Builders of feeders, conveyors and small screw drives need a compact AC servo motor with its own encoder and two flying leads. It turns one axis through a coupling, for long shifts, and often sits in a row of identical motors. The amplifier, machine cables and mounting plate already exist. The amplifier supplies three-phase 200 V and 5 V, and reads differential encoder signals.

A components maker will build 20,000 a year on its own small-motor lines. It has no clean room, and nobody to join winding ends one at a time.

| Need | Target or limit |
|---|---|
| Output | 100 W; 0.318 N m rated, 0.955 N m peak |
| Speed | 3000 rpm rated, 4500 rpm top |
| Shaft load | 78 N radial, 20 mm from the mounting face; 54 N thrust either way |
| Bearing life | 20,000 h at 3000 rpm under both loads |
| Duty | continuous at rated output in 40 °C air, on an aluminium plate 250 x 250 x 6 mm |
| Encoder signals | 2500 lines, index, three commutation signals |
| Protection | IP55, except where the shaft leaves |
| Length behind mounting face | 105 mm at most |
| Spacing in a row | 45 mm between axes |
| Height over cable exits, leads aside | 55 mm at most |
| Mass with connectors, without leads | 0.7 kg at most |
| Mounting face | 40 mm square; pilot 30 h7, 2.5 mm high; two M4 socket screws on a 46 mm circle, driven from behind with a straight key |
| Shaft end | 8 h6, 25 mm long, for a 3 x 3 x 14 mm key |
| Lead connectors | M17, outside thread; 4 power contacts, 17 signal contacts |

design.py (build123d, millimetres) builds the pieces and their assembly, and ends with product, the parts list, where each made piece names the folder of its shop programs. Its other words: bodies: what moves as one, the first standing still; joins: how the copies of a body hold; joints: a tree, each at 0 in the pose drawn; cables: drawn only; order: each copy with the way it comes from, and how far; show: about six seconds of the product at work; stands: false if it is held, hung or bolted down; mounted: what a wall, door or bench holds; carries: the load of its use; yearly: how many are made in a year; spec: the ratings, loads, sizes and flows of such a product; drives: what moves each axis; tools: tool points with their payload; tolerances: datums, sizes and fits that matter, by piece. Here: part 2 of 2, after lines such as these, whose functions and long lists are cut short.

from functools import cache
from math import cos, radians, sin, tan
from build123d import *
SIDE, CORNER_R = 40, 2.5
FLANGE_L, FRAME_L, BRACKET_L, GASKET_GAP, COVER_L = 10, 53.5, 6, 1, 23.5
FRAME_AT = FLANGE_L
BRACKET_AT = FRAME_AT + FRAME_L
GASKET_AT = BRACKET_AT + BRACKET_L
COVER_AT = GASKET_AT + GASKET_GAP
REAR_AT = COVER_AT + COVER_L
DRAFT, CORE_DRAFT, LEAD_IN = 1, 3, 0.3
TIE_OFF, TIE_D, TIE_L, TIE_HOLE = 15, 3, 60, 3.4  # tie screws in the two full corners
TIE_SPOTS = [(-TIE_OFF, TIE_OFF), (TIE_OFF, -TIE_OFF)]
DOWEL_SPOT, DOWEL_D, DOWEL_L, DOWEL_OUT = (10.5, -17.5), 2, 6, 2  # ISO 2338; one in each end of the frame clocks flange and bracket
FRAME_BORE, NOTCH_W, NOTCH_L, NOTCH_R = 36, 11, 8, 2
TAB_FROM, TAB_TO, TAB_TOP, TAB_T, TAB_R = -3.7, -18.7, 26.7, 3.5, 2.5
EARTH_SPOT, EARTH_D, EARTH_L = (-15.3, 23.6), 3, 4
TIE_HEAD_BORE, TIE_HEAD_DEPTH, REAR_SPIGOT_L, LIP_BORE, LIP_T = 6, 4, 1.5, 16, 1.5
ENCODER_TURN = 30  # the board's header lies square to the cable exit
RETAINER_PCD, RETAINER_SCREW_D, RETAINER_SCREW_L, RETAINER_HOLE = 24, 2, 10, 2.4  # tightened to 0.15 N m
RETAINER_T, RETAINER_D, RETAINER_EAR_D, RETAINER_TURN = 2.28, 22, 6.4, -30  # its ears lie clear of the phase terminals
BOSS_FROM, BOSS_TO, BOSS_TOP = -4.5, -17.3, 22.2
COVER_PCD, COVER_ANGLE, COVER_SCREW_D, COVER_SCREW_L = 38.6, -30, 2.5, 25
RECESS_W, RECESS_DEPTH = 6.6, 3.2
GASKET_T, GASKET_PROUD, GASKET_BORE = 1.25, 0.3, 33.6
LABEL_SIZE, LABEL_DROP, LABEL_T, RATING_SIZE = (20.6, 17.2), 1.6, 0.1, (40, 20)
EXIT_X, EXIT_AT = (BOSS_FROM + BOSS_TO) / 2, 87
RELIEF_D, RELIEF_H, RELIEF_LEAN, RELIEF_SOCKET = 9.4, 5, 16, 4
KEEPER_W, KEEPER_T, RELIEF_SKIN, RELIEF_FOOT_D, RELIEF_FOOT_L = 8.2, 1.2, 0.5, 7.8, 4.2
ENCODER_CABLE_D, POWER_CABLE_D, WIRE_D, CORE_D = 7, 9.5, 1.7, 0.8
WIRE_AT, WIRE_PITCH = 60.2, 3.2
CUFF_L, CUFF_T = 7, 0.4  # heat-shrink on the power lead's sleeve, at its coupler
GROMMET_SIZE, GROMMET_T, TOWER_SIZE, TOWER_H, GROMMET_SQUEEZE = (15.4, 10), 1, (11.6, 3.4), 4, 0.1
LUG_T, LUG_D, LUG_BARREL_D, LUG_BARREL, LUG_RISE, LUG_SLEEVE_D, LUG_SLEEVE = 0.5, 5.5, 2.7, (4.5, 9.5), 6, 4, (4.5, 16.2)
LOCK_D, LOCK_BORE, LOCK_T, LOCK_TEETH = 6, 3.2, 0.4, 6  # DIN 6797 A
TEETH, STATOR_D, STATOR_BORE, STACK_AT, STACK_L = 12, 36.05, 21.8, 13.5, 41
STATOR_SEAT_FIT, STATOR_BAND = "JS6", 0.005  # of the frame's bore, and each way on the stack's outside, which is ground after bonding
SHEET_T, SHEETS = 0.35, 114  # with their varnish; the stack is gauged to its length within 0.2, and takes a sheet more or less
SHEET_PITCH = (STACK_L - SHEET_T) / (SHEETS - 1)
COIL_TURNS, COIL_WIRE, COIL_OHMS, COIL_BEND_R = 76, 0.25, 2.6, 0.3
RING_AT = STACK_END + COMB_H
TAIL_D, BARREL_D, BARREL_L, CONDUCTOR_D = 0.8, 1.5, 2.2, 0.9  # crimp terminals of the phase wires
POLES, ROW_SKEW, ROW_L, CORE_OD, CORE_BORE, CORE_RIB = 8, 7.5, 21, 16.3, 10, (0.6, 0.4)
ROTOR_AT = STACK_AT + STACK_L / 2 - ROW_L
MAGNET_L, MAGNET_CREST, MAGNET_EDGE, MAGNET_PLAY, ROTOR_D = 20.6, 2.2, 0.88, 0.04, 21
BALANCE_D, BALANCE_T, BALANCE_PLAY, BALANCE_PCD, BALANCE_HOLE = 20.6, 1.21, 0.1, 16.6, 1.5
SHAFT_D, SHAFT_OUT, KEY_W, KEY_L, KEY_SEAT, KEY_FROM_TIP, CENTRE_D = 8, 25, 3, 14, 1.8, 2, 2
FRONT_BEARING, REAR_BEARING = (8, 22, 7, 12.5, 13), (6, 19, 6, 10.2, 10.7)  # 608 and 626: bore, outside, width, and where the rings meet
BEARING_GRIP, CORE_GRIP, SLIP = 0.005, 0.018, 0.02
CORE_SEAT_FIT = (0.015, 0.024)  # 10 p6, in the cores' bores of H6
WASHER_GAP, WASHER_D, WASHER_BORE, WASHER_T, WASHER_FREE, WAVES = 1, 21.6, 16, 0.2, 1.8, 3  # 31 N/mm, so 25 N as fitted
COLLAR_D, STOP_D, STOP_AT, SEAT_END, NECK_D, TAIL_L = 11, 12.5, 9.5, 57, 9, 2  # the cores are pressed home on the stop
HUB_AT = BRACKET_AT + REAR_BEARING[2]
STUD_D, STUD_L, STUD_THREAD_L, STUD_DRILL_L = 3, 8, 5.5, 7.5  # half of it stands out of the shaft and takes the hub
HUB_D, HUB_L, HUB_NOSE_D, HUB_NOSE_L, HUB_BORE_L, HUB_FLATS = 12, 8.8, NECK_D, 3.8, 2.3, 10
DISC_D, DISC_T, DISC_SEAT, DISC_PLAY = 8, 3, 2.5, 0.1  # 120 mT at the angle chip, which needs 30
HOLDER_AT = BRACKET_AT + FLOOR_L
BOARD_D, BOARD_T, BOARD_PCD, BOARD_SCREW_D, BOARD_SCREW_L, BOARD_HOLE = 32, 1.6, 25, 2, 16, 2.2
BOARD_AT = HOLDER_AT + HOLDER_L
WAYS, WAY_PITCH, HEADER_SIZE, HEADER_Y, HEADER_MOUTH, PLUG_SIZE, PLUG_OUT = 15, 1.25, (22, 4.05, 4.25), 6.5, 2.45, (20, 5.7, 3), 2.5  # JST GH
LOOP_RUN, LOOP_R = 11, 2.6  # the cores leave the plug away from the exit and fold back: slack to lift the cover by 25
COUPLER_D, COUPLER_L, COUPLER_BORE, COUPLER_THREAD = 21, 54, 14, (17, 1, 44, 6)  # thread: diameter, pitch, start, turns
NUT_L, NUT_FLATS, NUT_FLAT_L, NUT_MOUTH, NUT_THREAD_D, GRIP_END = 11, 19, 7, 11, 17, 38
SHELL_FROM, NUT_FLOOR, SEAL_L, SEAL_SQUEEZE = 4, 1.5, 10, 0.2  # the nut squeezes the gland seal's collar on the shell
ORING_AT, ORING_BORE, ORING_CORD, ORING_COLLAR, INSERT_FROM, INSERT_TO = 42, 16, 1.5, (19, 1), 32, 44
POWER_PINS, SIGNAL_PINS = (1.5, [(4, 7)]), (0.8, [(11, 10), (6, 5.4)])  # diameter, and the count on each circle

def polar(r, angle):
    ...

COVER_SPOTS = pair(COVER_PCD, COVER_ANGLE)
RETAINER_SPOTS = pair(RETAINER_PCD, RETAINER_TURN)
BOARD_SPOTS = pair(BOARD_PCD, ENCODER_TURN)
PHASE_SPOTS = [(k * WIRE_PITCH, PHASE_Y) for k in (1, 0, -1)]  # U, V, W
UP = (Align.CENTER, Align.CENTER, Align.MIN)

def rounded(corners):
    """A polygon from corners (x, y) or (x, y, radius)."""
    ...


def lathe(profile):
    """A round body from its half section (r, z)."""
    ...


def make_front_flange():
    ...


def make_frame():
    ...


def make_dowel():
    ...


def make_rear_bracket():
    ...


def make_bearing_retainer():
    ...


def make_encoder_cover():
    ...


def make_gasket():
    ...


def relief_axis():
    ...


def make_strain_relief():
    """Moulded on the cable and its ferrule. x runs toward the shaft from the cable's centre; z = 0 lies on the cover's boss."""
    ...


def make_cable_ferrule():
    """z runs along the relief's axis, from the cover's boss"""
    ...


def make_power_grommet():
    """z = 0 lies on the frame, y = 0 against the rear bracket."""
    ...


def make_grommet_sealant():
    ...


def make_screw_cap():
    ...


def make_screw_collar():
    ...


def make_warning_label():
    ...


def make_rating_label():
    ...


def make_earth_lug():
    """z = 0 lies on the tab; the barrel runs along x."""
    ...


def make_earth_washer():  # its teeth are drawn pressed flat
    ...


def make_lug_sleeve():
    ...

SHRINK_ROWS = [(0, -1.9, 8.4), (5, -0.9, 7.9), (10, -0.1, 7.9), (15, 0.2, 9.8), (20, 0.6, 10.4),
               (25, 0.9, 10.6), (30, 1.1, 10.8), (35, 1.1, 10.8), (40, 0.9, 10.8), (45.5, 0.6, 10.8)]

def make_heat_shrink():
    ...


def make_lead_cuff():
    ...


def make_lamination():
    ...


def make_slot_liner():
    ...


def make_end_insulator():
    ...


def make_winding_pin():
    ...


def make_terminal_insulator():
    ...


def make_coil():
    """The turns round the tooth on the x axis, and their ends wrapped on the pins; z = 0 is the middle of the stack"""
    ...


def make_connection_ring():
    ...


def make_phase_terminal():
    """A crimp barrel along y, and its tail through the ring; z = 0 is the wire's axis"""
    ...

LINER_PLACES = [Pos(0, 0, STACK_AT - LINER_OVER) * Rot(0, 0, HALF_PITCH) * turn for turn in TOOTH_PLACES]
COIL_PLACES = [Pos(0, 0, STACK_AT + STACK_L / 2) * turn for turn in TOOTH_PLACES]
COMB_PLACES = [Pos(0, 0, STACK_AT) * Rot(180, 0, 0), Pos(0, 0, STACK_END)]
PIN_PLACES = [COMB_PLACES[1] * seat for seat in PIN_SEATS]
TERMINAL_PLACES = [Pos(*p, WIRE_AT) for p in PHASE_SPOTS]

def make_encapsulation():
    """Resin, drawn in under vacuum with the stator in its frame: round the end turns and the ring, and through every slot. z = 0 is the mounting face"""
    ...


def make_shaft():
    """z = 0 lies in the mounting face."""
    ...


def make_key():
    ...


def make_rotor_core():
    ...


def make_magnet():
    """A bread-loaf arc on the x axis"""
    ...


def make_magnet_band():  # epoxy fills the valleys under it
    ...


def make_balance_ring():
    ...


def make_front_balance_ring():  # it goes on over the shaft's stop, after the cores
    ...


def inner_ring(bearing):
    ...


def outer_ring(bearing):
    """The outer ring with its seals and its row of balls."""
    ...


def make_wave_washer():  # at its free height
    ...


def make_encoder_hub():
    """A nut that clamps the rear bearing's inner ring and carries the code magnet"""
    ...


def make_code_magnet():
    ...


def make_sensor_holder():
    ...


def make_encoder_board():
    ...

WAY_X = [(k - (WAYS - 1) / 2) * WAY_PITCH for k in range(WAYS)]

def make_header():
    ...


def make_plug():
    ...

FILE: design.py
# ---------------------------------------------------------------- couplers; z = 0 where the cable goes in

def make_coupler_shell():
    r, (thread, pitch, start, turns) = COUPLER_D / 2, COUPLER_THREAD
    beads = [p for z in (NUT_L + 1.6, NUT_L + 3.6, NUT_L + 5.6) for p in ((r, z - 0.4), (r - 0.4, z), (r, z + 0.4))]
    crests = [p for k in range(turns) for p in ((thread / 2 - 0.55, start + k * pitch), (thread / 2, start + (k + 0.5) * pitch))]
    seat, groove, root = ORING_BORE / 2, ORING_CORD / 2 + 0.1, thread / 2 - 0.55
    tail = [(COUPLER_BORE / 2, SHELL_FROM), (NUT_THREAD_D / 2, SHELL_FROM), (NUT_THREAD_D / 2, NUT_L)]
    grip = [(r - 0.4, NUT_L), (r, NUT_L + 0.4), *beads, (r, GRIP_END - 0.6), (r - 0.6, GRIP_END), (r - 1.7, GRIP_END)]
    collar, flank = ORING_COLLAR[0] / 2, ORING_AT - groove
    ring_seat = [(r - 1.7, flank - ORING_COLLAR[1]), (collar, flank - ORING_COLLAR[1]), (collar, flank), (seat, flank), (seat, ORING_AT + groove), (thread / 2, ORING_AT + groove)]
    nose = [(thread / 2, start - 0.5), *crests, (root, start + turns * pitch), (root, COUPLER_L - 0.4), (root - 0.4, COUPLER_L), (COUPLER_BORE / 2, COUPLER_L)]
    with BuildPart() as shell:
        add(lathe(tail + grip + ring_seat + nose))
        with BuildSketch(Plane.XY.offset(NUT_L + 7)):  # grip flutes
            with PolarLocations(r + 0.4, 8, 22.5):
                Circle(0.9)
        extrude(amount=GRIP_END - NUT_L - 7, mode=Mode.SUBTRACT)
        with Locations(*[(x, 0, NUT_L + 7) for x in (-r, r)]):  # spanner flats
            Box(COUPLER_D - NUT_FLATS - 0.6, 8, NUT_FLAT_L, align=UP, mode=Mode.SUBTRACT)
    return shell.part


def make_coupler_nut():
    r = COUPLER_D / 2
    with BuildPart() as nut:
        with BuildSketch(Plane.XZ):
            add(rounded([(NUT_MOUTH / 2, 0), (r, 0, 1.5), (r, NUT_L - 0.4), (r - 0.4, NUT_L), (NUT_THREAD_D / 2, NUT_L),
                         (NUT_THREAD_D / 2, NUT_FLOOR), (NUT_MOUTH / 2, NUT_FLOOR)]))
        revolve(axis=Axis.Z)
        with Locations((-r, 0), (r, 0)):
            Box(COUPLER_D - NUT_FLATS, COUPLER_D, NUT_FLAT_L, align=UP, mode=Mode.SUBTRACT)
    return nut.part


def gland_seal(cable):
    collar, under, over = NUT_THREAD_D / 2 - 0.4, NUT_FLOOR - SEAL_SQUEEZE, SHELL_FROM + SEAL_SQUEEZE
    return lathe([(cable / 2, -1), (NUT_MOUTH / 2, -1), (NUT_MOUTH / 2, under), (collar, under), (collar, over),
                  (COUPLER_BORE / 2, over), (COUPLER_BORE / 2, SEAL_L), (cable / 2, SEAL_L)])


def pin_spots(pins):
    return [polar(circle / 2, 360 * k / count) for count, circle in pins[1] for k in range(count)]


def insert(pins):
    with BuildPart() as body:
        with Locations((0, 0, INSERT_FROM)):
            Cylinder(COUPLER_BORE / 2, INSERT_TO - INSERT_FROM, align=UP)
        with Locations((COUPLER_BORE / 2 - 0.7, 0, INSERT_TO)):  # key
            Box(1, 1.2, COUPLER_L - INSERT_TO - 1, align=UP)
        with Locations(*pin_spots(pins)):
            Cylinder(pins[0] / 2, COUPLER_L, align=UP, mode=Mode.SUBTRACT)
    return body.part


def pin(pins):
    r, tip = pins[0] / 2, COUPLER_L - 3
    return lathe([(0, INSERT_FROM - 3), (r, INSERT_FROM - 3), (r, tip - r), (r / 3, tip), (0, tip)])


def make_o_ring():
    with BuildPart() as seal:
        Torus((ORING_BORE + ORING_CORD) / 2, ORING_CORD / 2)
    return seal.part


# ---------------------------------------------------------------- screws

CAP_HEADS = {2: (3.8, 1.5), 3: (5.5, 2.5)}  # ISO 4762: head, key
PAN_HEADS = {2.5: (5, 2.1), 3: (5.6, 2.4)}  # ISO 7045: head, height


def shank(d, length):
    return lathe([(0, 0), (d / 2, 0), (d / 2, 0.12 * d - length), (0.38 * d, -length), (0, -length)])


def cap_screw(d, length):
    head, key = CAP_HEADS[d]
    with BuildPart() as screw:
        Cylinder(head / 2, d, align=UP)
        chamfer(screw.edges().sort_by(Axis.Z)[-1], d / 12)
        add(shank(d, length))
        with BuildSketch(Plane.XY.offset(d)):
            RegularPolygon(key / 2, 6, major_radius=False)
        extrude(amount=-0.55 * d, mode=Mode.SUBTRACT)
    return screw.part


def set_screw(d, length):
    """ISO 4026"""
    with BuildPart() as screw:
        add(shank(d, length))
        with BuildSketch():
            RegularPolygon(d / 4, 6, major_radius=False)
        extrude(amount=-2 * d / 3, mode=Mode.SUBTRACT)
    return screw.part


def pan_head(d, height):
    with BuildPart() as head:
        Cylinder(d / 2, height, align=UP)
        fillet(head.edges().sort_by(Axis.Z)[-1], 0.55 * height)
    return head.part


def pan_screw(d, length):
    head, height = PAN_HEADS[d]
    with BuildPart() as screw:
        add(pan_head(head, height))
        add(shank(d, length))
        for angle in (0, 90):
            with BuildSketch(Plane.XY.offset(height)):
                Rectangle(0.52 * head, 0.22 * d, rotation=angle)
            extrude(amount=-0.6 * height, mode=Mode.SUBTRACT)
    return screw.part


# ---------------------------------------------------------------- places

MOTOR = Plane(origin=(0, 0, SIDE / 2), x_dir=(0, -1, 0), z_dir=(-1, 0, 0)).location  # it lies on its bottom face, shaft toward +x


def at(station, spot=(0, 0), turn=0):
    return MOTOR * Pos(*spot, station) * Rot(0, 0, turn)


def point(place, x=0, y=0, z=0):
    return (place * Pos(x, y, z)).position


def way(place, x=0, y=0, z=1):
    return (point(place, x, y, z) - point(place)).normalized()


def lying(x, y, heading):
    """A coupler on the floor."""
    return Plane(origin=(x, y, COUPLER_D / 2), x_dir=(*polar(1, heading + 90), 0), z_dir=(*polar(1, heading), 0)).location


TILT = polar(1, DRAFT)
RELIEF_PLACE = MOTOR * Plane(origin=(EXIT_X, BOSS_TOP - (EXIT_AT - COVER_AT) * tan(radians(DRAFT)), EXIT_AT),
                             x_dir=(0, TILT[1], -TILT[0]), z_dir=(0, TILT[0], TILT[1])).location
SOCKET_PLACE = RELIEF_PLACE * relief_axis().location
GROMMET_PLACE = at(BRACKET_AT, (0, SIDE / 2)) * Rot(-90, 0, 0)
LUG_PLACE = at(GASKET_AT - TAB_T, EARTH_SPOT, LUG_RISE) * Rot(180, 0, 0)
HEADER_PLACE = at(BOARD_AT + BOARD_T, turn=ENCODER_TURN) * Pos(0, HEADER_Y - HEADER_MOUTH) * Rot(0, 0, 180)
SHRINK_PLACE = Plane(origin=(-56, -3, 52.4), x_dir=(*polar(1, 60), 0), z_dir=(*polar(1, -30), 0)).location
COUPLER_PLACES = [lying(146, -23.6, 90), lying(120, -23.6, 90)]  # power, encoder
POWER_LEAD = [(1.4, -35, 51.8), (37, -60, 41), (78, -82, 22), (120, -81, 11), (142, -58, 10.5)]
ENCODER_LEAD = [(-81.6, 10, 49.9), (-73.9, 7, 53.3), (-64, 2, 56.4), (-52.6, -6, 59.5), (-37.5, -17, 61.8), (-21.9, -28, 62.6), (-5.6, -39, 61.4),
                (33, -64, 56), (77, -73, 39), (111, -58, 19)]
KEY_TURN = 180
CORE_PLACES = [at(ROTOR_AT), at(ROTOR_AT + 2 * ROW_L, turn=ROW_SKEW) * Rot(180, 0, 0)]
RECESS_AT = REAR_AT - RECESS_DEPTH

if __name__ == "__main__":
    lamination, liner, coil, core, magnet = make_lamination(), make_slot_liner(), make_coil(), make_rotor_core(), make_magnet()
    dowel, winding_pin, terminal = make_dowel(), make_winding_pin(), make_phase_terminal()
    shell, nut, o_ring = make_coupler_shell(), make_coupler_nut(), make_o_ring()
    power_pin, signal_pin = pin(POWER_PINS), pin(SIGNAL_PINS)
    tie_screw, retainer_screw = cap_screw(TIE_D, TIE_L), cap_screw(RETAINER_SCREW_D, RETAINER_SCREW_L)
    board_screw, cover_screw = cap_screw(BOARD_SCREW_D, BOARD_SCREW_L), pan_screw(COVER_SCREW_D, COVER_SCREW_L)
    assembly = Compound(children=[
        at(0) * make_front_flange(),  # Front flange-1
        at(FRAME_AT) * make_frame(),  # Frame-1
        at(BRACKET_AT) * make_rear_bracket(),  # Rear bracket-1
        *[at(GASKET_AT - TIE_HEAD_DEPTH, p) * tie_screw for p in TIE_SPOTS],  # Tie screw
        *[at(station, DOWEL_SPOT) * dowel for station in (FRAME_AT - DOWEL_OUT, BRACKET_AT + DOWEL_OUT - DOWEL_L)],  # Dowel
        *[at(STACK_AT + k * SHEET_PITCH) * lamination for k in range(SHEETS)],  # Lamination
        *[MOTOR * place * liner for place in LINER_PLACES],  # Slot liner
        MOTOR * COMB_PLACES[0] * make_end_insulator(),  # End insulator-1
        MOTOR * COMB_PLACES[1] * make_terminal_insulator(),  # Terminal insulator-1
        *[MOTOR * place * winding_pin for place in PIN_PLACES],  # Winding pin
        *[MOTOR * place * coil for place in COIL_PLACES],  # Coil
        at(RING_AT) * make_connection_ring(),  # Connection ring-1
        *[MOTOR * place * terminal for place in TERMINAL_PLACES],  # Phase terminal
        at(0) * make_encapsulation(),  # Encapsulation-1
        at(0, turn=KEY_TURN) * make_shaft(),  # Shaft-1
        at(KEY_FROM_TIP + KEY_L / 2 - SHAFT_OUT, turn=KEY_TURN) * Pos(SHAFT_D / 2 - KEY_SEAT) * Rot(0, 90, 0) * make_key(),  # Key-1
        *[place * core for place in CORE_PLACES],  # Rotor core
        *[place * Pos(0, 0, (ROW_L - MAGNET_L) / 2) * Rot(0, 0, k * 360 / POLES) * magnet for place in CORE_PLACES for k in range(POLES)],  # Magnet
        at(ROTOR_AT) * make_magnet_band(),  # Magnet band-1
        at(ROTOR_AT - BALANCE_T) * make_front_balance_ring(),  # Front balance ring-1
        at(ROTOR_AT + 2 * ROW_L) * make_balance_ring(),  # Balance ring-1
        at(WASHER_GAP) * inner_ring(FRONT_BEARING),  # Front bearing inner ring-1
        at(WASHER_GAP) * outer_ring(FRONT_BEARING),  # Front bearing outer ring-1
        at(WASHER_GAP / 2) * make_wave_washer(),  # Wave washer-1
        at(BRACKET_AT) * inner_ring(REAR_BEARING),  # Rear bearing inner ring-1
        at(BRACKET_AT) * outer_ring(REAR_BEARING),  # Rear bearing outer ring-1
        at(BRACKET_AT - RETAINER_T, turn=RETAINER_TURN) * make_bearing_retainer(),  # Bearing retainer-1
        *[at(HOLDER_AT, p) * retainer_screw for p in RETAINER_SPOTS],  # Retainer screw
        at(HUB_AT) * make_encoder_hub(),  # Encoder hub-1
        at(HUB_AT + TAIL_L + STUD_L / 2) * set_screw(STUD_D, STUD_L),  # Hub stud-1
        at(HUB_AT + HUB_L - DISC_SEAT) * make_code_magnet(),  # Code magnet-1
        at(HOLDER_AT, turn=ENCODER_TURN) * make_sensor_holder(),  # Sensor holder-1
        at(BOARD_AT, turn=ENCODER_TURN) * make_encoder_board(),  # Encoder board-1
        *[at(BOARD_AT + BOARD_T, p) * board_screw for p in BOARD_SPOTS],  # Board screw
        HEADER_PLACE * make_header(),  # Header-1
        HEADER_PLACE * make_plug(),  # Plug-1
        at(GASKET_AT - (GASKET_T - GASKET_GAP) / 2) * make_gasket(),  # Gasket-1
        at(COVER_AT) * make_encoder_cover(),  # Encoder cover-1
        RELIEF_PLACE * make_strain_relief(),  # Strain relief-1
        SOCKET_PLACE * make_cable_ferrule(),  # Cable ferrule-1
        *[at(RECESS_AT, p) * cover_screw for p in COVER_SPOTS],  # Cover screw
        at(RECESS_AT, COVER_SPOTS[0]) * make_screw_cap(),  # Sealant cap-1
        at(RECESS_AT, COVER_SPOTS[1], 180) * make_screw_collar(),  # Sealant collar-1
        at(REAR_AT, (0, -LABEL_DROP)) * make_warning_label(),  # Warning label-1
        at(FRAME_AT + FRAME_L / 2, (-SIDE / 2, 2)) * Rot(0, -90, 0) * make_rating_label(),  # Rating label-1
        GROMMET_PLACE * make_power_grommet(),  # Power grommet-1
        GROMMET_PLACE * make_grommet_sealant(),  # Sealant bead-1
        LUG_PLACE * make_earth_lug(),  # Earth lug-1
        LUG_PLACE * Pos(LUG_SLEEVE[0], 0, LUG_SLEEVE_D / 2) * Rot(0, 90, 0) * make_lug_sleeve(),  # Lug sleeve-1
        LUG_PLACE * Pos(0, 0, LUG_T) * make_earth_washer(),  # Earth washer-1
        LUG_PLACE * Pos(0, 0, LUG_T + LOCK_T) * pan_screw(EARTH_D, EARTH_L),  # Earth screw-1
        SHRINK_PLACE * make_heat_shrink(),  # Heat-shrink tube-1
        COUPLER_PLACES[0] * Pos(0, 0, -1 - CUFF_L) * make_lead_cuff(),  # Lead cuff-1
        *[place * shell for place in COUPLER_PLACES],  # Coupler shell
        *[place * nut for place in COUPLER_PLACES],  # Coupler nut
        *[place * Pos(0, 0, ORING_AT) * o_ring for place in COUPLER_PLACES],  # Coupler O-ring
        COUPLER_PLACES[0] * gland_seal(POWER_CABLE_D),  # Power gland seal-1
        COUPLER_PLACES[1] * gland_seal(ENCODER_CABLE_D),  # Encoder gland seal-1
        COUPLER_PLACES[0] * insert(POWER_PINS),  # Power insert-1
        COUPLER_PLACES[1] * insert(SIGNAL_PINS),  # Encoder insert-1
        *[COUPLER_PLACES[0] * Pos(*p) * power_pin for p in pin_spots(POWER_PINS)],  # Power pin
        *[COUPLER_PLACES[1] * Pos(*p) * signal_pin for p in pin_spots(SIGNAL_PINS)],  # Signal pin
    ])


# ---------------------------------------------------------------- product

def copies(name, count, first=1):
    return [f"{name}-{k}" for k in range(first, first + count)]


def cable(d, finish, *stops):
    """A cable through points, or (point, direction); where no direction is given it follows its neighbours."""
    stops = [tuple(s) for s in stops]
    points = [Vector(s[0] if len(s) == 2 else s) for s in stops]
    through = []
    for k, (stop, p) in enumerate(zip(stops, points)):
        heading = Vector(stop[1]) if len(stop) == 2 else (points[k + 1] - p).normalized() + (p - points[k - 1]).normalized()
        through.append(["stator", [round(v, 2) for v in p], [round(v, 3) for v in heading.normalized()]])
    return {"d": d, "finish": finish, "through": through}


def in_shrink(row, x=0, y=0):
    along, rise, _ = SHRINK_ROWS[row]
    return point(SHRINK_PLACE, x, rise + y, along)


def into_coupler(place):
    return [(point(place, z=-8), way(place)), (point(place, z=INSERT_FROM - 3), way(place))]


def into_shrink(lane):
    return [(in_shrink(0, *lane), way(SHRINK_PLACE, 0, 0.5, 1)), in_shrink(2, *lane), (in_shrink(5, *lane), way(SHRINK_PLACE))]


def phase_wire(spot, finish, lane):
    return cable(WIRE_D, finish, *[(point(at(WIRE_AT, (spot[0], y))), TOP) for y in (spot[1] + BARREL_L, SIDE / 2 + TOWER_H)], *into_shrink(lane))


def earth_wire(lane):
    in_lug = [(point(LUG_PLACE, x, 0, LUG_SLEEVE_D / 2), way(LUG_PLACE, 1, 0, 0)) for x in (LUG_BARREL[0] + 1, LUG_SLEEVE[1])]
    return cable(WIRE_D, "#3fa34d plastic", *in_lug, *into_shrink(lane))


def encoder_core(k, finish):
    """Out of the plug, folded back over the header, and gathered into the ferrule."""
    lanes = sorted([polar(1.5, 36 * n + 5) for n in range(10)] + [polar(0.7, 72 * n + 5) for n in range(5)], key=lambda p: p[1])
    x, low = WAY_X[k], HEADER_SIZE[2] / 2
    out, up, back = (way(HEADER_PLACE, *v) for v in ((0, 1, 0), (0, 0, 1), (0, -1, 0)))
    loop = [(PLUG_OUT - 2, low, out), (LOOP_RUN, low, out), (LOOP_RUN + LOOP_R, low + LOOP_R, up), (LOOP_RUN, low + 2 * LOOP_R, back), (0, low + 2 * LOOP_R, back)]
    return cable(CORE_D, finish, *[(point(HEADER_PLACE, x, y, z), heading) for y, z, heading in loop],
                 *[(point(SOCKET_PLACE, *lanes[k], z), way(SOCKET_PLACE)) for z in (-RELIEF_FOOT_L - 1, RELIEF_H - RELIEF_SOCKET)])


def made(folder, material, finish, **more):
    return {"folder": folder, "material": material, "finish": finish, **more}


def bought(name, material, finish, **more):
    return {"bought": name, "material": material, "finish": finish, **more}


def gland_thread(male, start):
    return [{"male": male, "d": NUT_THREAD_D, "pitch": 1, "from": [0, 0, start], "to": [0, 0, NUT_L]}]


def put(names, come, travel):
    return {"put": [names] if isinstance(names, str) else names, "from": come, "travel": travel}


def in_place(names, how):
    return {"put": [names] if isinstance(names, str) else names, "in_place": how}


def coupler_steps(number, name, pins):
    front, back = (list(way(COUPLER_PLACES[number - 1], z=z)) for z in (1, -1))
    return [{"put": [f"Coupler shell-{number}"]}, put(f"{name} insert-1", back, 55), put(pins, back, 55), put(f"{name} gland seal-1", back, 15),
            put(f"Coupler nut-{number}", back, 15), put(f"Coupler O-ring-{number}", front, 15)]


FRONT, REAR, TOP = [1, 0, 0], [-1, 0, 0], [0, 0, 1]
LAMINATIONS, LINERS, COILS, MAGNETS = copies("Lamination", SHEETS), copies("Slot liner", TEETH), copies("Coil", TEETH), copies("Magnet", 2 * POLES)
POWER_PIN_COPIES, SIGNAL_PIN_COPIES = copies("Power pin", len(pin_spots(POWER_PINS))), copies("Signal pin", len(pin_spots(SIGNAL_PINS)))
WINDING_PINS, TERMINALS, INSULATORS = copies("Winding pin", 2 * TEETH), copies("Phase terminal", 3), ["End insulator-1", "Terminal insulator-1"]
CORE_COLOURS = ("red", "black", "blue", "#8fb4e8", "green", "#9fd8a8", "yellow", "#f0e6a0", "brown", "#c8a080", "grey", "#d0d0d0", "white", "orange", "purple")
COUPLER = "M17 cable coupler housing with gland"
SEALANT = "grey polyurethane sealant"

product = {
    "name": "AC servo motor 100 W",
    "yearly": 20000,
    "pieces": {
        "Front flange": made("front_flange", "aluminium A380", "#a9a8a2 aluminium"),
        "Frame": made("frame", "aluminium 6063-T6", "aluminium"),
        "Rear bracket": made("rear_bracket", "aluminium A380", "#a9a8a2 aluminium"),
        "Encoder cover": made("encoder_cover", "PBT-GF30 V0", "#3570c4 plastic"),
        "Gasket": made("gasket", "rubber NBR", "black rubber"),

        "Strain relief": made("strain_relief", "TPU", "black rubber"),  # moulded on the lead, whose PUR jacket it fuses with
        "Power grommet": made("power_grommet", "rubber NBR", "black rubber"),
        "Lamination": made("lamination", "electrical steel M270-35A", "steel"),
        "End insulator": made("end_insulator", "PBT-GF30 V0", "#e8e0c8 plastic"),
        "Terminal insulator": made("terminal_insulator", "PBT-GF30 V0", "#e8e0c8 plastic"),
        "Connection ring": made("connection_ring", "FR4", "green"),
        "Shaft": made("shaft", "steel C45", "steel"),
        "Rotor core": made("rotor_core", "sintered steel", "steel"),
        "Balance ring": made("balance_ring", "brass C260", "brass"),
        "Front balance ring": made("front_balance_ring", "brass C260", "brass"),
        "Bearing retainer": made("bearing_retainer", "structural steel S355", "zinc steel"),
        "Encoder hub": made("encoder_hub", "aluminium 6061-T6", "aluminium"),
        "Sensor holder": made("sensor_holder", "PPS-GF40", "black plastic"),
        "Encoder board": made("encoder_board", "FR4", "green"),
        "Coil": bought(f"enamelled copper winding wire {COIL_WIRE}, grade 2, class 180, {COIL_TURNS} turns, {COIL_OHMS} ohm", "copper", "copper", grams=3.3),
        "Winding pin": bought("bobbin pin 0.5 x 4.2, for moulding in, tinned", "phosphor bronze", "tin"),
        "Phase terminal": bought("right-angle board-in crimp terminal for 0.5 mm2, tinned", "brass", "tin"),
        "Slot liner": bought("preformed slot liner, polyester film 0.125, class B, 44 long", "PET", "white plastic"),
        "Encapsulation": bought("epoxy potting resin, class B", "epoxy resin", "clear", grams=10.5),
        "Magnet": bought("NdFeB N45SH arc magnet 20.6 x 6.6 x 2.2, nickel plated", "NdFeB", "chrome", grams=1.8),
        "Magnet band": bought("glass-fibre banding tape with epoxy", "glass fibre", "clear", grams=0.8),
        "Code magnet": bought("NdFeB N35SH disc magnet 8 x 3, two poles across its diameter", "NdFeB", "chrome", grams=1.1),
        "Front bearing inner ring": {"bought": "BEARING 608"},
        "Front bearing outer ring": {"bought": "BEARING 608"},
        "Rear bearing inner ring": {"bought": "BEARING 626"},
        "Rear bearing outer ring": {"bought": "BEARING 626"},
        "Wave washer": bought("wave spring washer 21.6 x 16 x 0.2, 1.8 free, for a 608 bearing", "spring steel", "blackened steel", flexible=True),
        "Key": bought("parallel key ISO 773 A 3 x 3 x 14", "steel C45", "steel"),
        # The tie, retainer, board and cover screws and the hub's stud go in with thread locker
        "Tie screw": {"bought": f"ISO4762 M{TIE_D}x{TIE_L}"},
        "Dowel": {"bought": f"ISO2338 {DOWEL_D}x{DOWEL_L}"},
        "Retainer screw": {"bought": f"ISO4762 M{RETAINER_SCREW_D}x{RETAINER_SCREW_L}"},
        "Hub stud": {"bought": f"ISO4026 M{STUD_D}x{STUD_L}"},
        "Board screw": {"bought": f"ISO4762 M{BOARD_SCREW_D}x{BOARD_SCREW_L}"},
        "Cover screw": {"bought": f"ISO7045 M{COVER_SCREW_D}x{COVER_SCREW_L}", "finish": "zinc steel"},
        "Earth screw": {"bought": f"ISO7045 M{EARTH_D}x{EARTH_L}", "finish": "zinc steel"},
        "Header": bought("JST GH header SM15B-GHS-TB, 15 ways", "PA6", "#ece6d4 plastic", grams=0.45),
        "Plug": bought("JST GH plug GHR-15V-S, 15 ways", "PA6", "white plastic", grams=0.3),
        "Cable ferrule": bought("flanged crimp ferrule 4 x 5.5, for a cable's braid", "brass", "brass"),
        "Earth lug": bought("ring terminal 0.5-3, tinned", "copper", "tin"),
        "Earth washer": bought("toothed lock washer DIN 6797 A 3.2", "spring steel", "zinc steel"),
        "Lug sleeve": bought("heat-shrink tube 4.8", "polyolefin", "black rubber", grams=0.1),
        "Heat-shrink tube": bought("heat-shrink tube 12.7", "polyolefin", "#2c2c2e rubber", grams=1),
        "Lead cuff": bought("heat-shrink tube 12.7", "polyolefin", "#45464a rubber", grams=0.15),
        "Sealant bead": bought(SEALANT, "polyurethane rubber", "#77786f rubber"),
        "Sealant cap": bought(SEALANT, "polyurethane rubber", "#9b9a8e rubber"),
        "Sealant collar": bought(SEALANT, "polyurethane rubber", "#9b9a8e rubber"),
        "Warning label": bought("self-adhesive polyester label 21 x 17", "PET", "white plastic"),
        "Rating label": bought("self-adhesive polyester label 40 x 20", "PET", "white plastic"),
        "Coupler shell": bought(COUPLER, "brass", "chrome", threads=gland_thread(True, SHELL_FROM)),
        "Coupler nut": bought(COUPLER, "brass", "chrome", threads=gland_thread(False, NUT_FLOOR)),
        "Coupler O-ring": {"bought": f"ORING {ORING_BORE}x{ORING_CORD}"},
        "Power gland seal": bought("M17 gland seal for a 9.5 mm cable", "rubber NBR", "black rubber"),
        "Encoder gland seal": bought("M17 gland seal for a 7 mm cable", "rubber NBR", "black rubber"),
        "Power insert": bought("M17 power connector insert, 3 + PE, 630 V 14 A", "PBT-GF30", "black plastic"),
        "Encoder insert": bought("M17 signal connector insert, 17 ways, 60 V 3 A", "PBT-GF30", "black plastic"),
        "Power pin": bought("crimp pin contact 1.5, gold plated", "brass", "gold"),
        "Signal pin": bought("crimp pin contact 0.8, gold plated", "brass", "gold"),
    },
    "bodies": {
        "stator": ["Front flange-1"],
        "rotor": ["Shaft-1", "Key-1", *copies("Rotor core", 2), *MAGNETS, "Magnet band-1", "Front balance ring-1", "Balance ring-1",
                  "Front bearing inner ring-1", "Rear bearing inner ring-1", "Encoder hub-1", "Hub stud-1", "Code magnet-1"],
    },
    "joins": [
        *[[a, b, "glue"] for a, b in zip(LAMINATIONS, LAMINATIONS[1:])],
        *[[sheet, "Frame-1", "press"] for sheet in LAMINATIONS],  # shrunk in, with the frame at 150 C
        *[[name, "Frame-1", "press"] for name in copies("Dowel", 2)],
        *[[c, comb, "tie"] for c in COILS for comb in INSULATORS],  # wound over them
        *[["Terminal insulator-1", name, "overmould"] for name in WINDING_PINS],
        *[[name, COILS[k // 2], "solder"] for k, name in enumerate(WINDING_PINS)],  # dipped all at once, which also strips the enamel
        *[[name, "Connection ring-1", "solder"] for name in (*WINDING_PINS, *TERMINALS)],
        *[["Encapsulation-1", other, "glue"] for other in (*INSULATORS, "Connection ring-1", "Frame-1", *COILS, *TERMINALS)],
        ["Strain relief-1", "Cable ferrule-1", "overmould"],
        *[[name, "Shaft-1", "press"] for name in (*copies("Rotor core", 2), "Key-1", "Front bearing inner ring-1", "Rear bearing inner ring-1")],
        *[[name, "Shaft-1", "glue"] for name in ("Front balance ring-1", "Balance ring-1")],
        *[[name, f"Rotor core-{k // POLES + 1}", "glue"] for k, name in enumerate(MAGNETS)],
        *[["Magnet band-1", name, "glue"] for name in MAGNETS],
        ["Encoder hub-1", "Shaft-1", "glue"],  # medium thread locker on the stud and the tail; a spanner frees it, and the magnet stays in
        ["Code magnet-1", "Encoder hub-1", "glue"], ["Header-1", "Encoder board-1", "solder"],
        ["Plug-1", "Header-1", "press"],  # held by its own latch
        *[["Sealant bead-1", other, "glue"] for other in ("Frame-1", "Rear bracket-1", "Power grommet-1")],
        ["Sealant cap-1", "Encoder cover-1", "glue"], ["Sealant collar-1", "Encoder cover-1", "glue"],
        ["Warning label-1", "Encoder cover-1", "glue"], ["Rating label-1", "Frame-1", "glue"],
        ["Lug sleeve-1", "Earth lug-1", "crimp"],  # shrunk on by heat
        # Inserts and crimped pins latch into their places
        ["Power insert-1", "Coupler shell-1", "press"], ["Encoder insert-1", "Coupler shell-2", "press"],
        *[[name, "Power insert-1", "press"] for name in POWER_PIN_COPIES], *[[name, "Encoder insert-1", "press"] for name in SIGNAL_PIN_COPIES],
    ],
    "joints": [{"name": "shaft", "type": "hinge", "on": "stator", "moves": "rotor", "at": [0, 0, SIDE / 2], "axis": FRONT}],
    # 304 turns a phase on 8 poles, with the magnets at 100 C, give 0.33 N m at 0.84 A and 0.958 at 2.5 A.
    # 21 ohm and 16 mH between lines; the back-EMF is 118 V at the top speed of 4500 rpm.
    # Rated on an aluminium plate of 250 x 250 x 6 in air of 40 C: 33 W of loss through 2 K/W warm the winding by 66 K, and class B allows 80.
    "drives": [{"joint": "shaft", "by": ["Coil-1", "Magnet-1"], "rated": 0.318, "peak": 0.955, "speed": 27000, "brake": False}],
    "tools": [{"on": "Shaft-1", "at": [20, 0, SIDE / 2], "payload_kg": 8}],
    # Rails, all from the separate amplifier, which also holds the fuse, the overload trip and the stop circuit (the motor has no brake, fan or button):
    #   U, V, W: 200 V three-phase, 0.84 A rated, 2.5 A peak; power coupler (14 A), 0.5 mm2 XLPE wires in red, white and blue,
    #     crimp terminals (60 N each) cast into the resin, connection ring, winding pins, 4 coils a phase in star
    #   PE: power coupler, green-yellow wire, lug on the rear bracket's tab; frame and flange by their bare, turned joint faces, which the tie screws clamp;
    #     every lamination by the shrink fit
    #   5 V, 200 mA: encoder coupler, shielded cable of seven pairs, plug, encoder board;
    #     A, B (2500 lines, 10,000 steps a turn), index, U, V and W go back as six RS-422 pairs to the amplifier's encoder input, which ends each in 120 ohm;
    #     the shield has the fifteenth way of plug and coupler, and reaches the bracket through a board screw
    # The four wires in their sleeve, and the fifteen cores in their jacket, are each drawn as one cable
    "cables": [
        phase_wire(PHASE_SPOTS[0], "red plastic", (-1.3, -1.2)),
        phase_wire(PHASE_SPOTS[1], "white plastic", (0.6, -1.2)),
        phase_wire(PHASE_SPOTS[2], "blue plastic", (1.6, 0.6)),
        earth_wire((-0.5, 1.4)),
        cable(POWER_CABLE_D, "black plastic", (in_shrink(5), way(SHRINK_PLACE)), (in_shrink(9), way(SHRINK_PLACE, 0, -0.05, 1)),
              *POWER_LEAD, *into_coupler(COUPLER_PLACES[0])),
        cable(ENCODER_CABLE_D, "#2a2a2c rubber", (point(SOCKET_PLACE, z=RELIEF_H - RELIEF_SOCKET), way(RELIEF_PLACE, 0.5, 0, 1)),
              *ENCODER_LEAD, *into_coupler(COUPLER_PLACES[1])),
        *[encoder_core(k, f"{colour} plastic") for k, colour in enumerate(CORE_COLOURS)],
    ],
    "order": [
        {"group": "stack", "steps": [{"put": LAMINATIONS[:1]}, *[put(sheet, REAR, 5) for sheet in LAMINATIONS[1:]]]},
        {"group": "pinned insulator", "steps": [{"put": ["Terminal insulator-1"]}, put(WINDING_PINS, REAR, 5)]},
        {"group": "wound stator", "steps": [
            {"put": ["@stack"]}, put("End insulator-1", FRONT, 10), put("@pinned insulator", REAR, 10), put(LINERS, REAR, 55), in_place(COILS, "wound"),
            put("Connection ring-1", REAR, 10), put(TERMINALS, REAR, 5)]},  # the terminals come crimped on the phase wires
        {"group": "cores", "steps": [{"put": ["Rotor core-1"]}, put("Rotor core-2", REAR, 5)]},
        {"group": "rotor", "steps": [  # both cores are pressed on in one stroke, before any magnet
            {"put": ["Shaft-1"]}, put("@cores", REAR, 65), put(MAGNETS[:POLES], FRONT, 25), put(MAGNETS[POLES:], REAR, 25),
            put("Front balance ring-1", FRONT, 40), put("Balance ring-1", REAR, 20), in_place("Magnet band-1", "wound"),
            put(["Front bearing inner ring-1", "Front bearing outer ring-1"], FRONT, 40)]},
        {"group": "front end", "steps": [{"put": ["Front flange-1"]}, put("Wave washer-1", REAR, 15)]},
        {"group": "rear end", "steps": [
            {"put": ["Rear bracket-1"]}, put(["Rear bearing inner ring-1", "Rear bearing outer ring-1"], FRONT, 10),
            put("Bearing retainer-1", FRONT, 10), put(copies("Retainer screw", 2), REAR, 15)]},
        {"group": "board", "steps": [{"put": ["Encoder board-1"]}, put("Header-1", REAR, 10)]},
        {"group": "encoder lead", "steps": [{"put": ["Cable ferrule-1"]}, put("Strain relief-1", list(way(SOCKET_PLACE)), 10)]},
        {"group": "cover", "steps": [{"put": ["Encoder cover-1"]}, put("@encoder lead", FRONT, 25)]},
        {"group": "lug", "steps": [{"put": ["Earth lug-1"]}, put("Lug sleeve-1", list(way(LUG_PLACE, 1, 0, 0)), 10)]},
        # Nut, seal and shell are threaded on the lead before its pins are crimped
        {"group": "power coupler", "steps": [*coupler_steps(1, "Power", POWER_PIN_COPIES), put("Lead cuff-1", list(way(COUPLER_PLACES[0], z=-1)), 10)]},
        {"group": "encoder coupler", "steps": coupler_steps(2, "Encoder", SIGNAL_PIN_COPIES)},
        {"put": ["Frame-1"]}, put("Dowel-1", FRONT, 10), put("Dowel-2", REAR, 10),
        put("@wound stator", REAR, 60), put("Power grommet-1", TOP, 10),  # the phase wires run into the open notch; the grommet slides down them
        in_place("Encapsulation-1", "poured"),
        # A jig guides the rotor. A thread of sealant goes into the frame's two chamfers, round the spigots; the joint faces stay bare
        put("@rotor", FRONT, 70), put("@front end", FRONT, 45), put("@rear end", REAR, 15), put(copies("Tie screw", 2), REAR, 70),
        put("Hub stud-1", REAR, 10), put("Encoder hub-1", REAR, 10), put("Code magnet-1", REAR, 10),
        put("Sensor holder-1", REAR, 15), put("@board", REAR, 10), put(copies("Board screw", 2), REAR, 20),
        # The relief stays in the cover. With the cover held 25 off, the cores' slack lets the plug be latched, or freed again.
        put("Gasket-1", REAR, 25), {"put": ["Plug-1"], "path": [list(way(HEADER_PLACE, 0, 1, 0) * (PLUG_SIZE[1] - PLUG_OUT + 0.5)), [-15, 0, 0]]},
        put("@cover", REAR, 30), put(copies("Cover screw", 2), REAR, 30),
        in_place(["Sealant cap-1", "Sealant collar-1", "Sealant bead-1"], "poured"), put("@lug", TOP, 15), put("Earth washer-1", FRONT, 5), put("Earth screw-1", FRONT, 10),
        put("Heat-shrink tube-1", list(way(SHRINK_PLACE)), 50), put("@power coupler", TOP, 30), put("@encoder coupler", TOP, 30),
        put("Key-1", [0, 1, 0], 10), put("Warning label-1", REAR, 10), put("Rating label-1", [0, 1, 0], 10),
    ],
    "show": [
        *[{"move": {"shaft": angle}, "seconds": 0.6} for angle in (90, 180, 270, 360)],
        {"move": {"shaft": 1440}, "seconds": 2, "steady": True}, {"move": {"shaft": 0}, "seconds": 2},
    ],
    "carries": [{"on": ["Shaft-1"], "newtons": 78}],
    "tolerances": {
        "Frame": {"features": [{"at": [FRAME_BORE / 2, 0, FRAME_L / 2], "size": STATOR_SEAT_FIT}]},
        "Lamination": {"features": [{"at": [STATOR_D / 2, 0, SHEET_T / 2], "size": [-STATOR_BAND, STATOR_BAND]}]},
        "Shaft": {"features": [{"at": [(CORE_BORE + CORE_GRIP) / 2, 0, ROTOR_AT + ROW_L], "size": [round(v - CORE_GRIP, 3) for v in CORE_SEAT_FIT]}]},
    },
    "stands": False, "mounted": ["Front flange-1"],
    "spec": {
        "grams": 620,  # about 0.5 kg for the motor, and an estimate for the two couplers; without the leads
        "volts": 200, "watts": 100, "ip": 55,  # apart from the shaft's gap and the open couplers
        "mates": [["Front flange-1", "PCD 46"]],
        "loads": [{"on": "Shaft-1", "newtons": 78, "way": [0, 0, -1], "at": [20, 0, SIDE / 2]},
                  {"on": "Shaft-1", "newtons": 54, "way": REAR, "at": [SHAFT_OUT, 0, SIDE / 2]},
                  {"joint": "shaft", "newton_metres": 0.955}],
    },
}
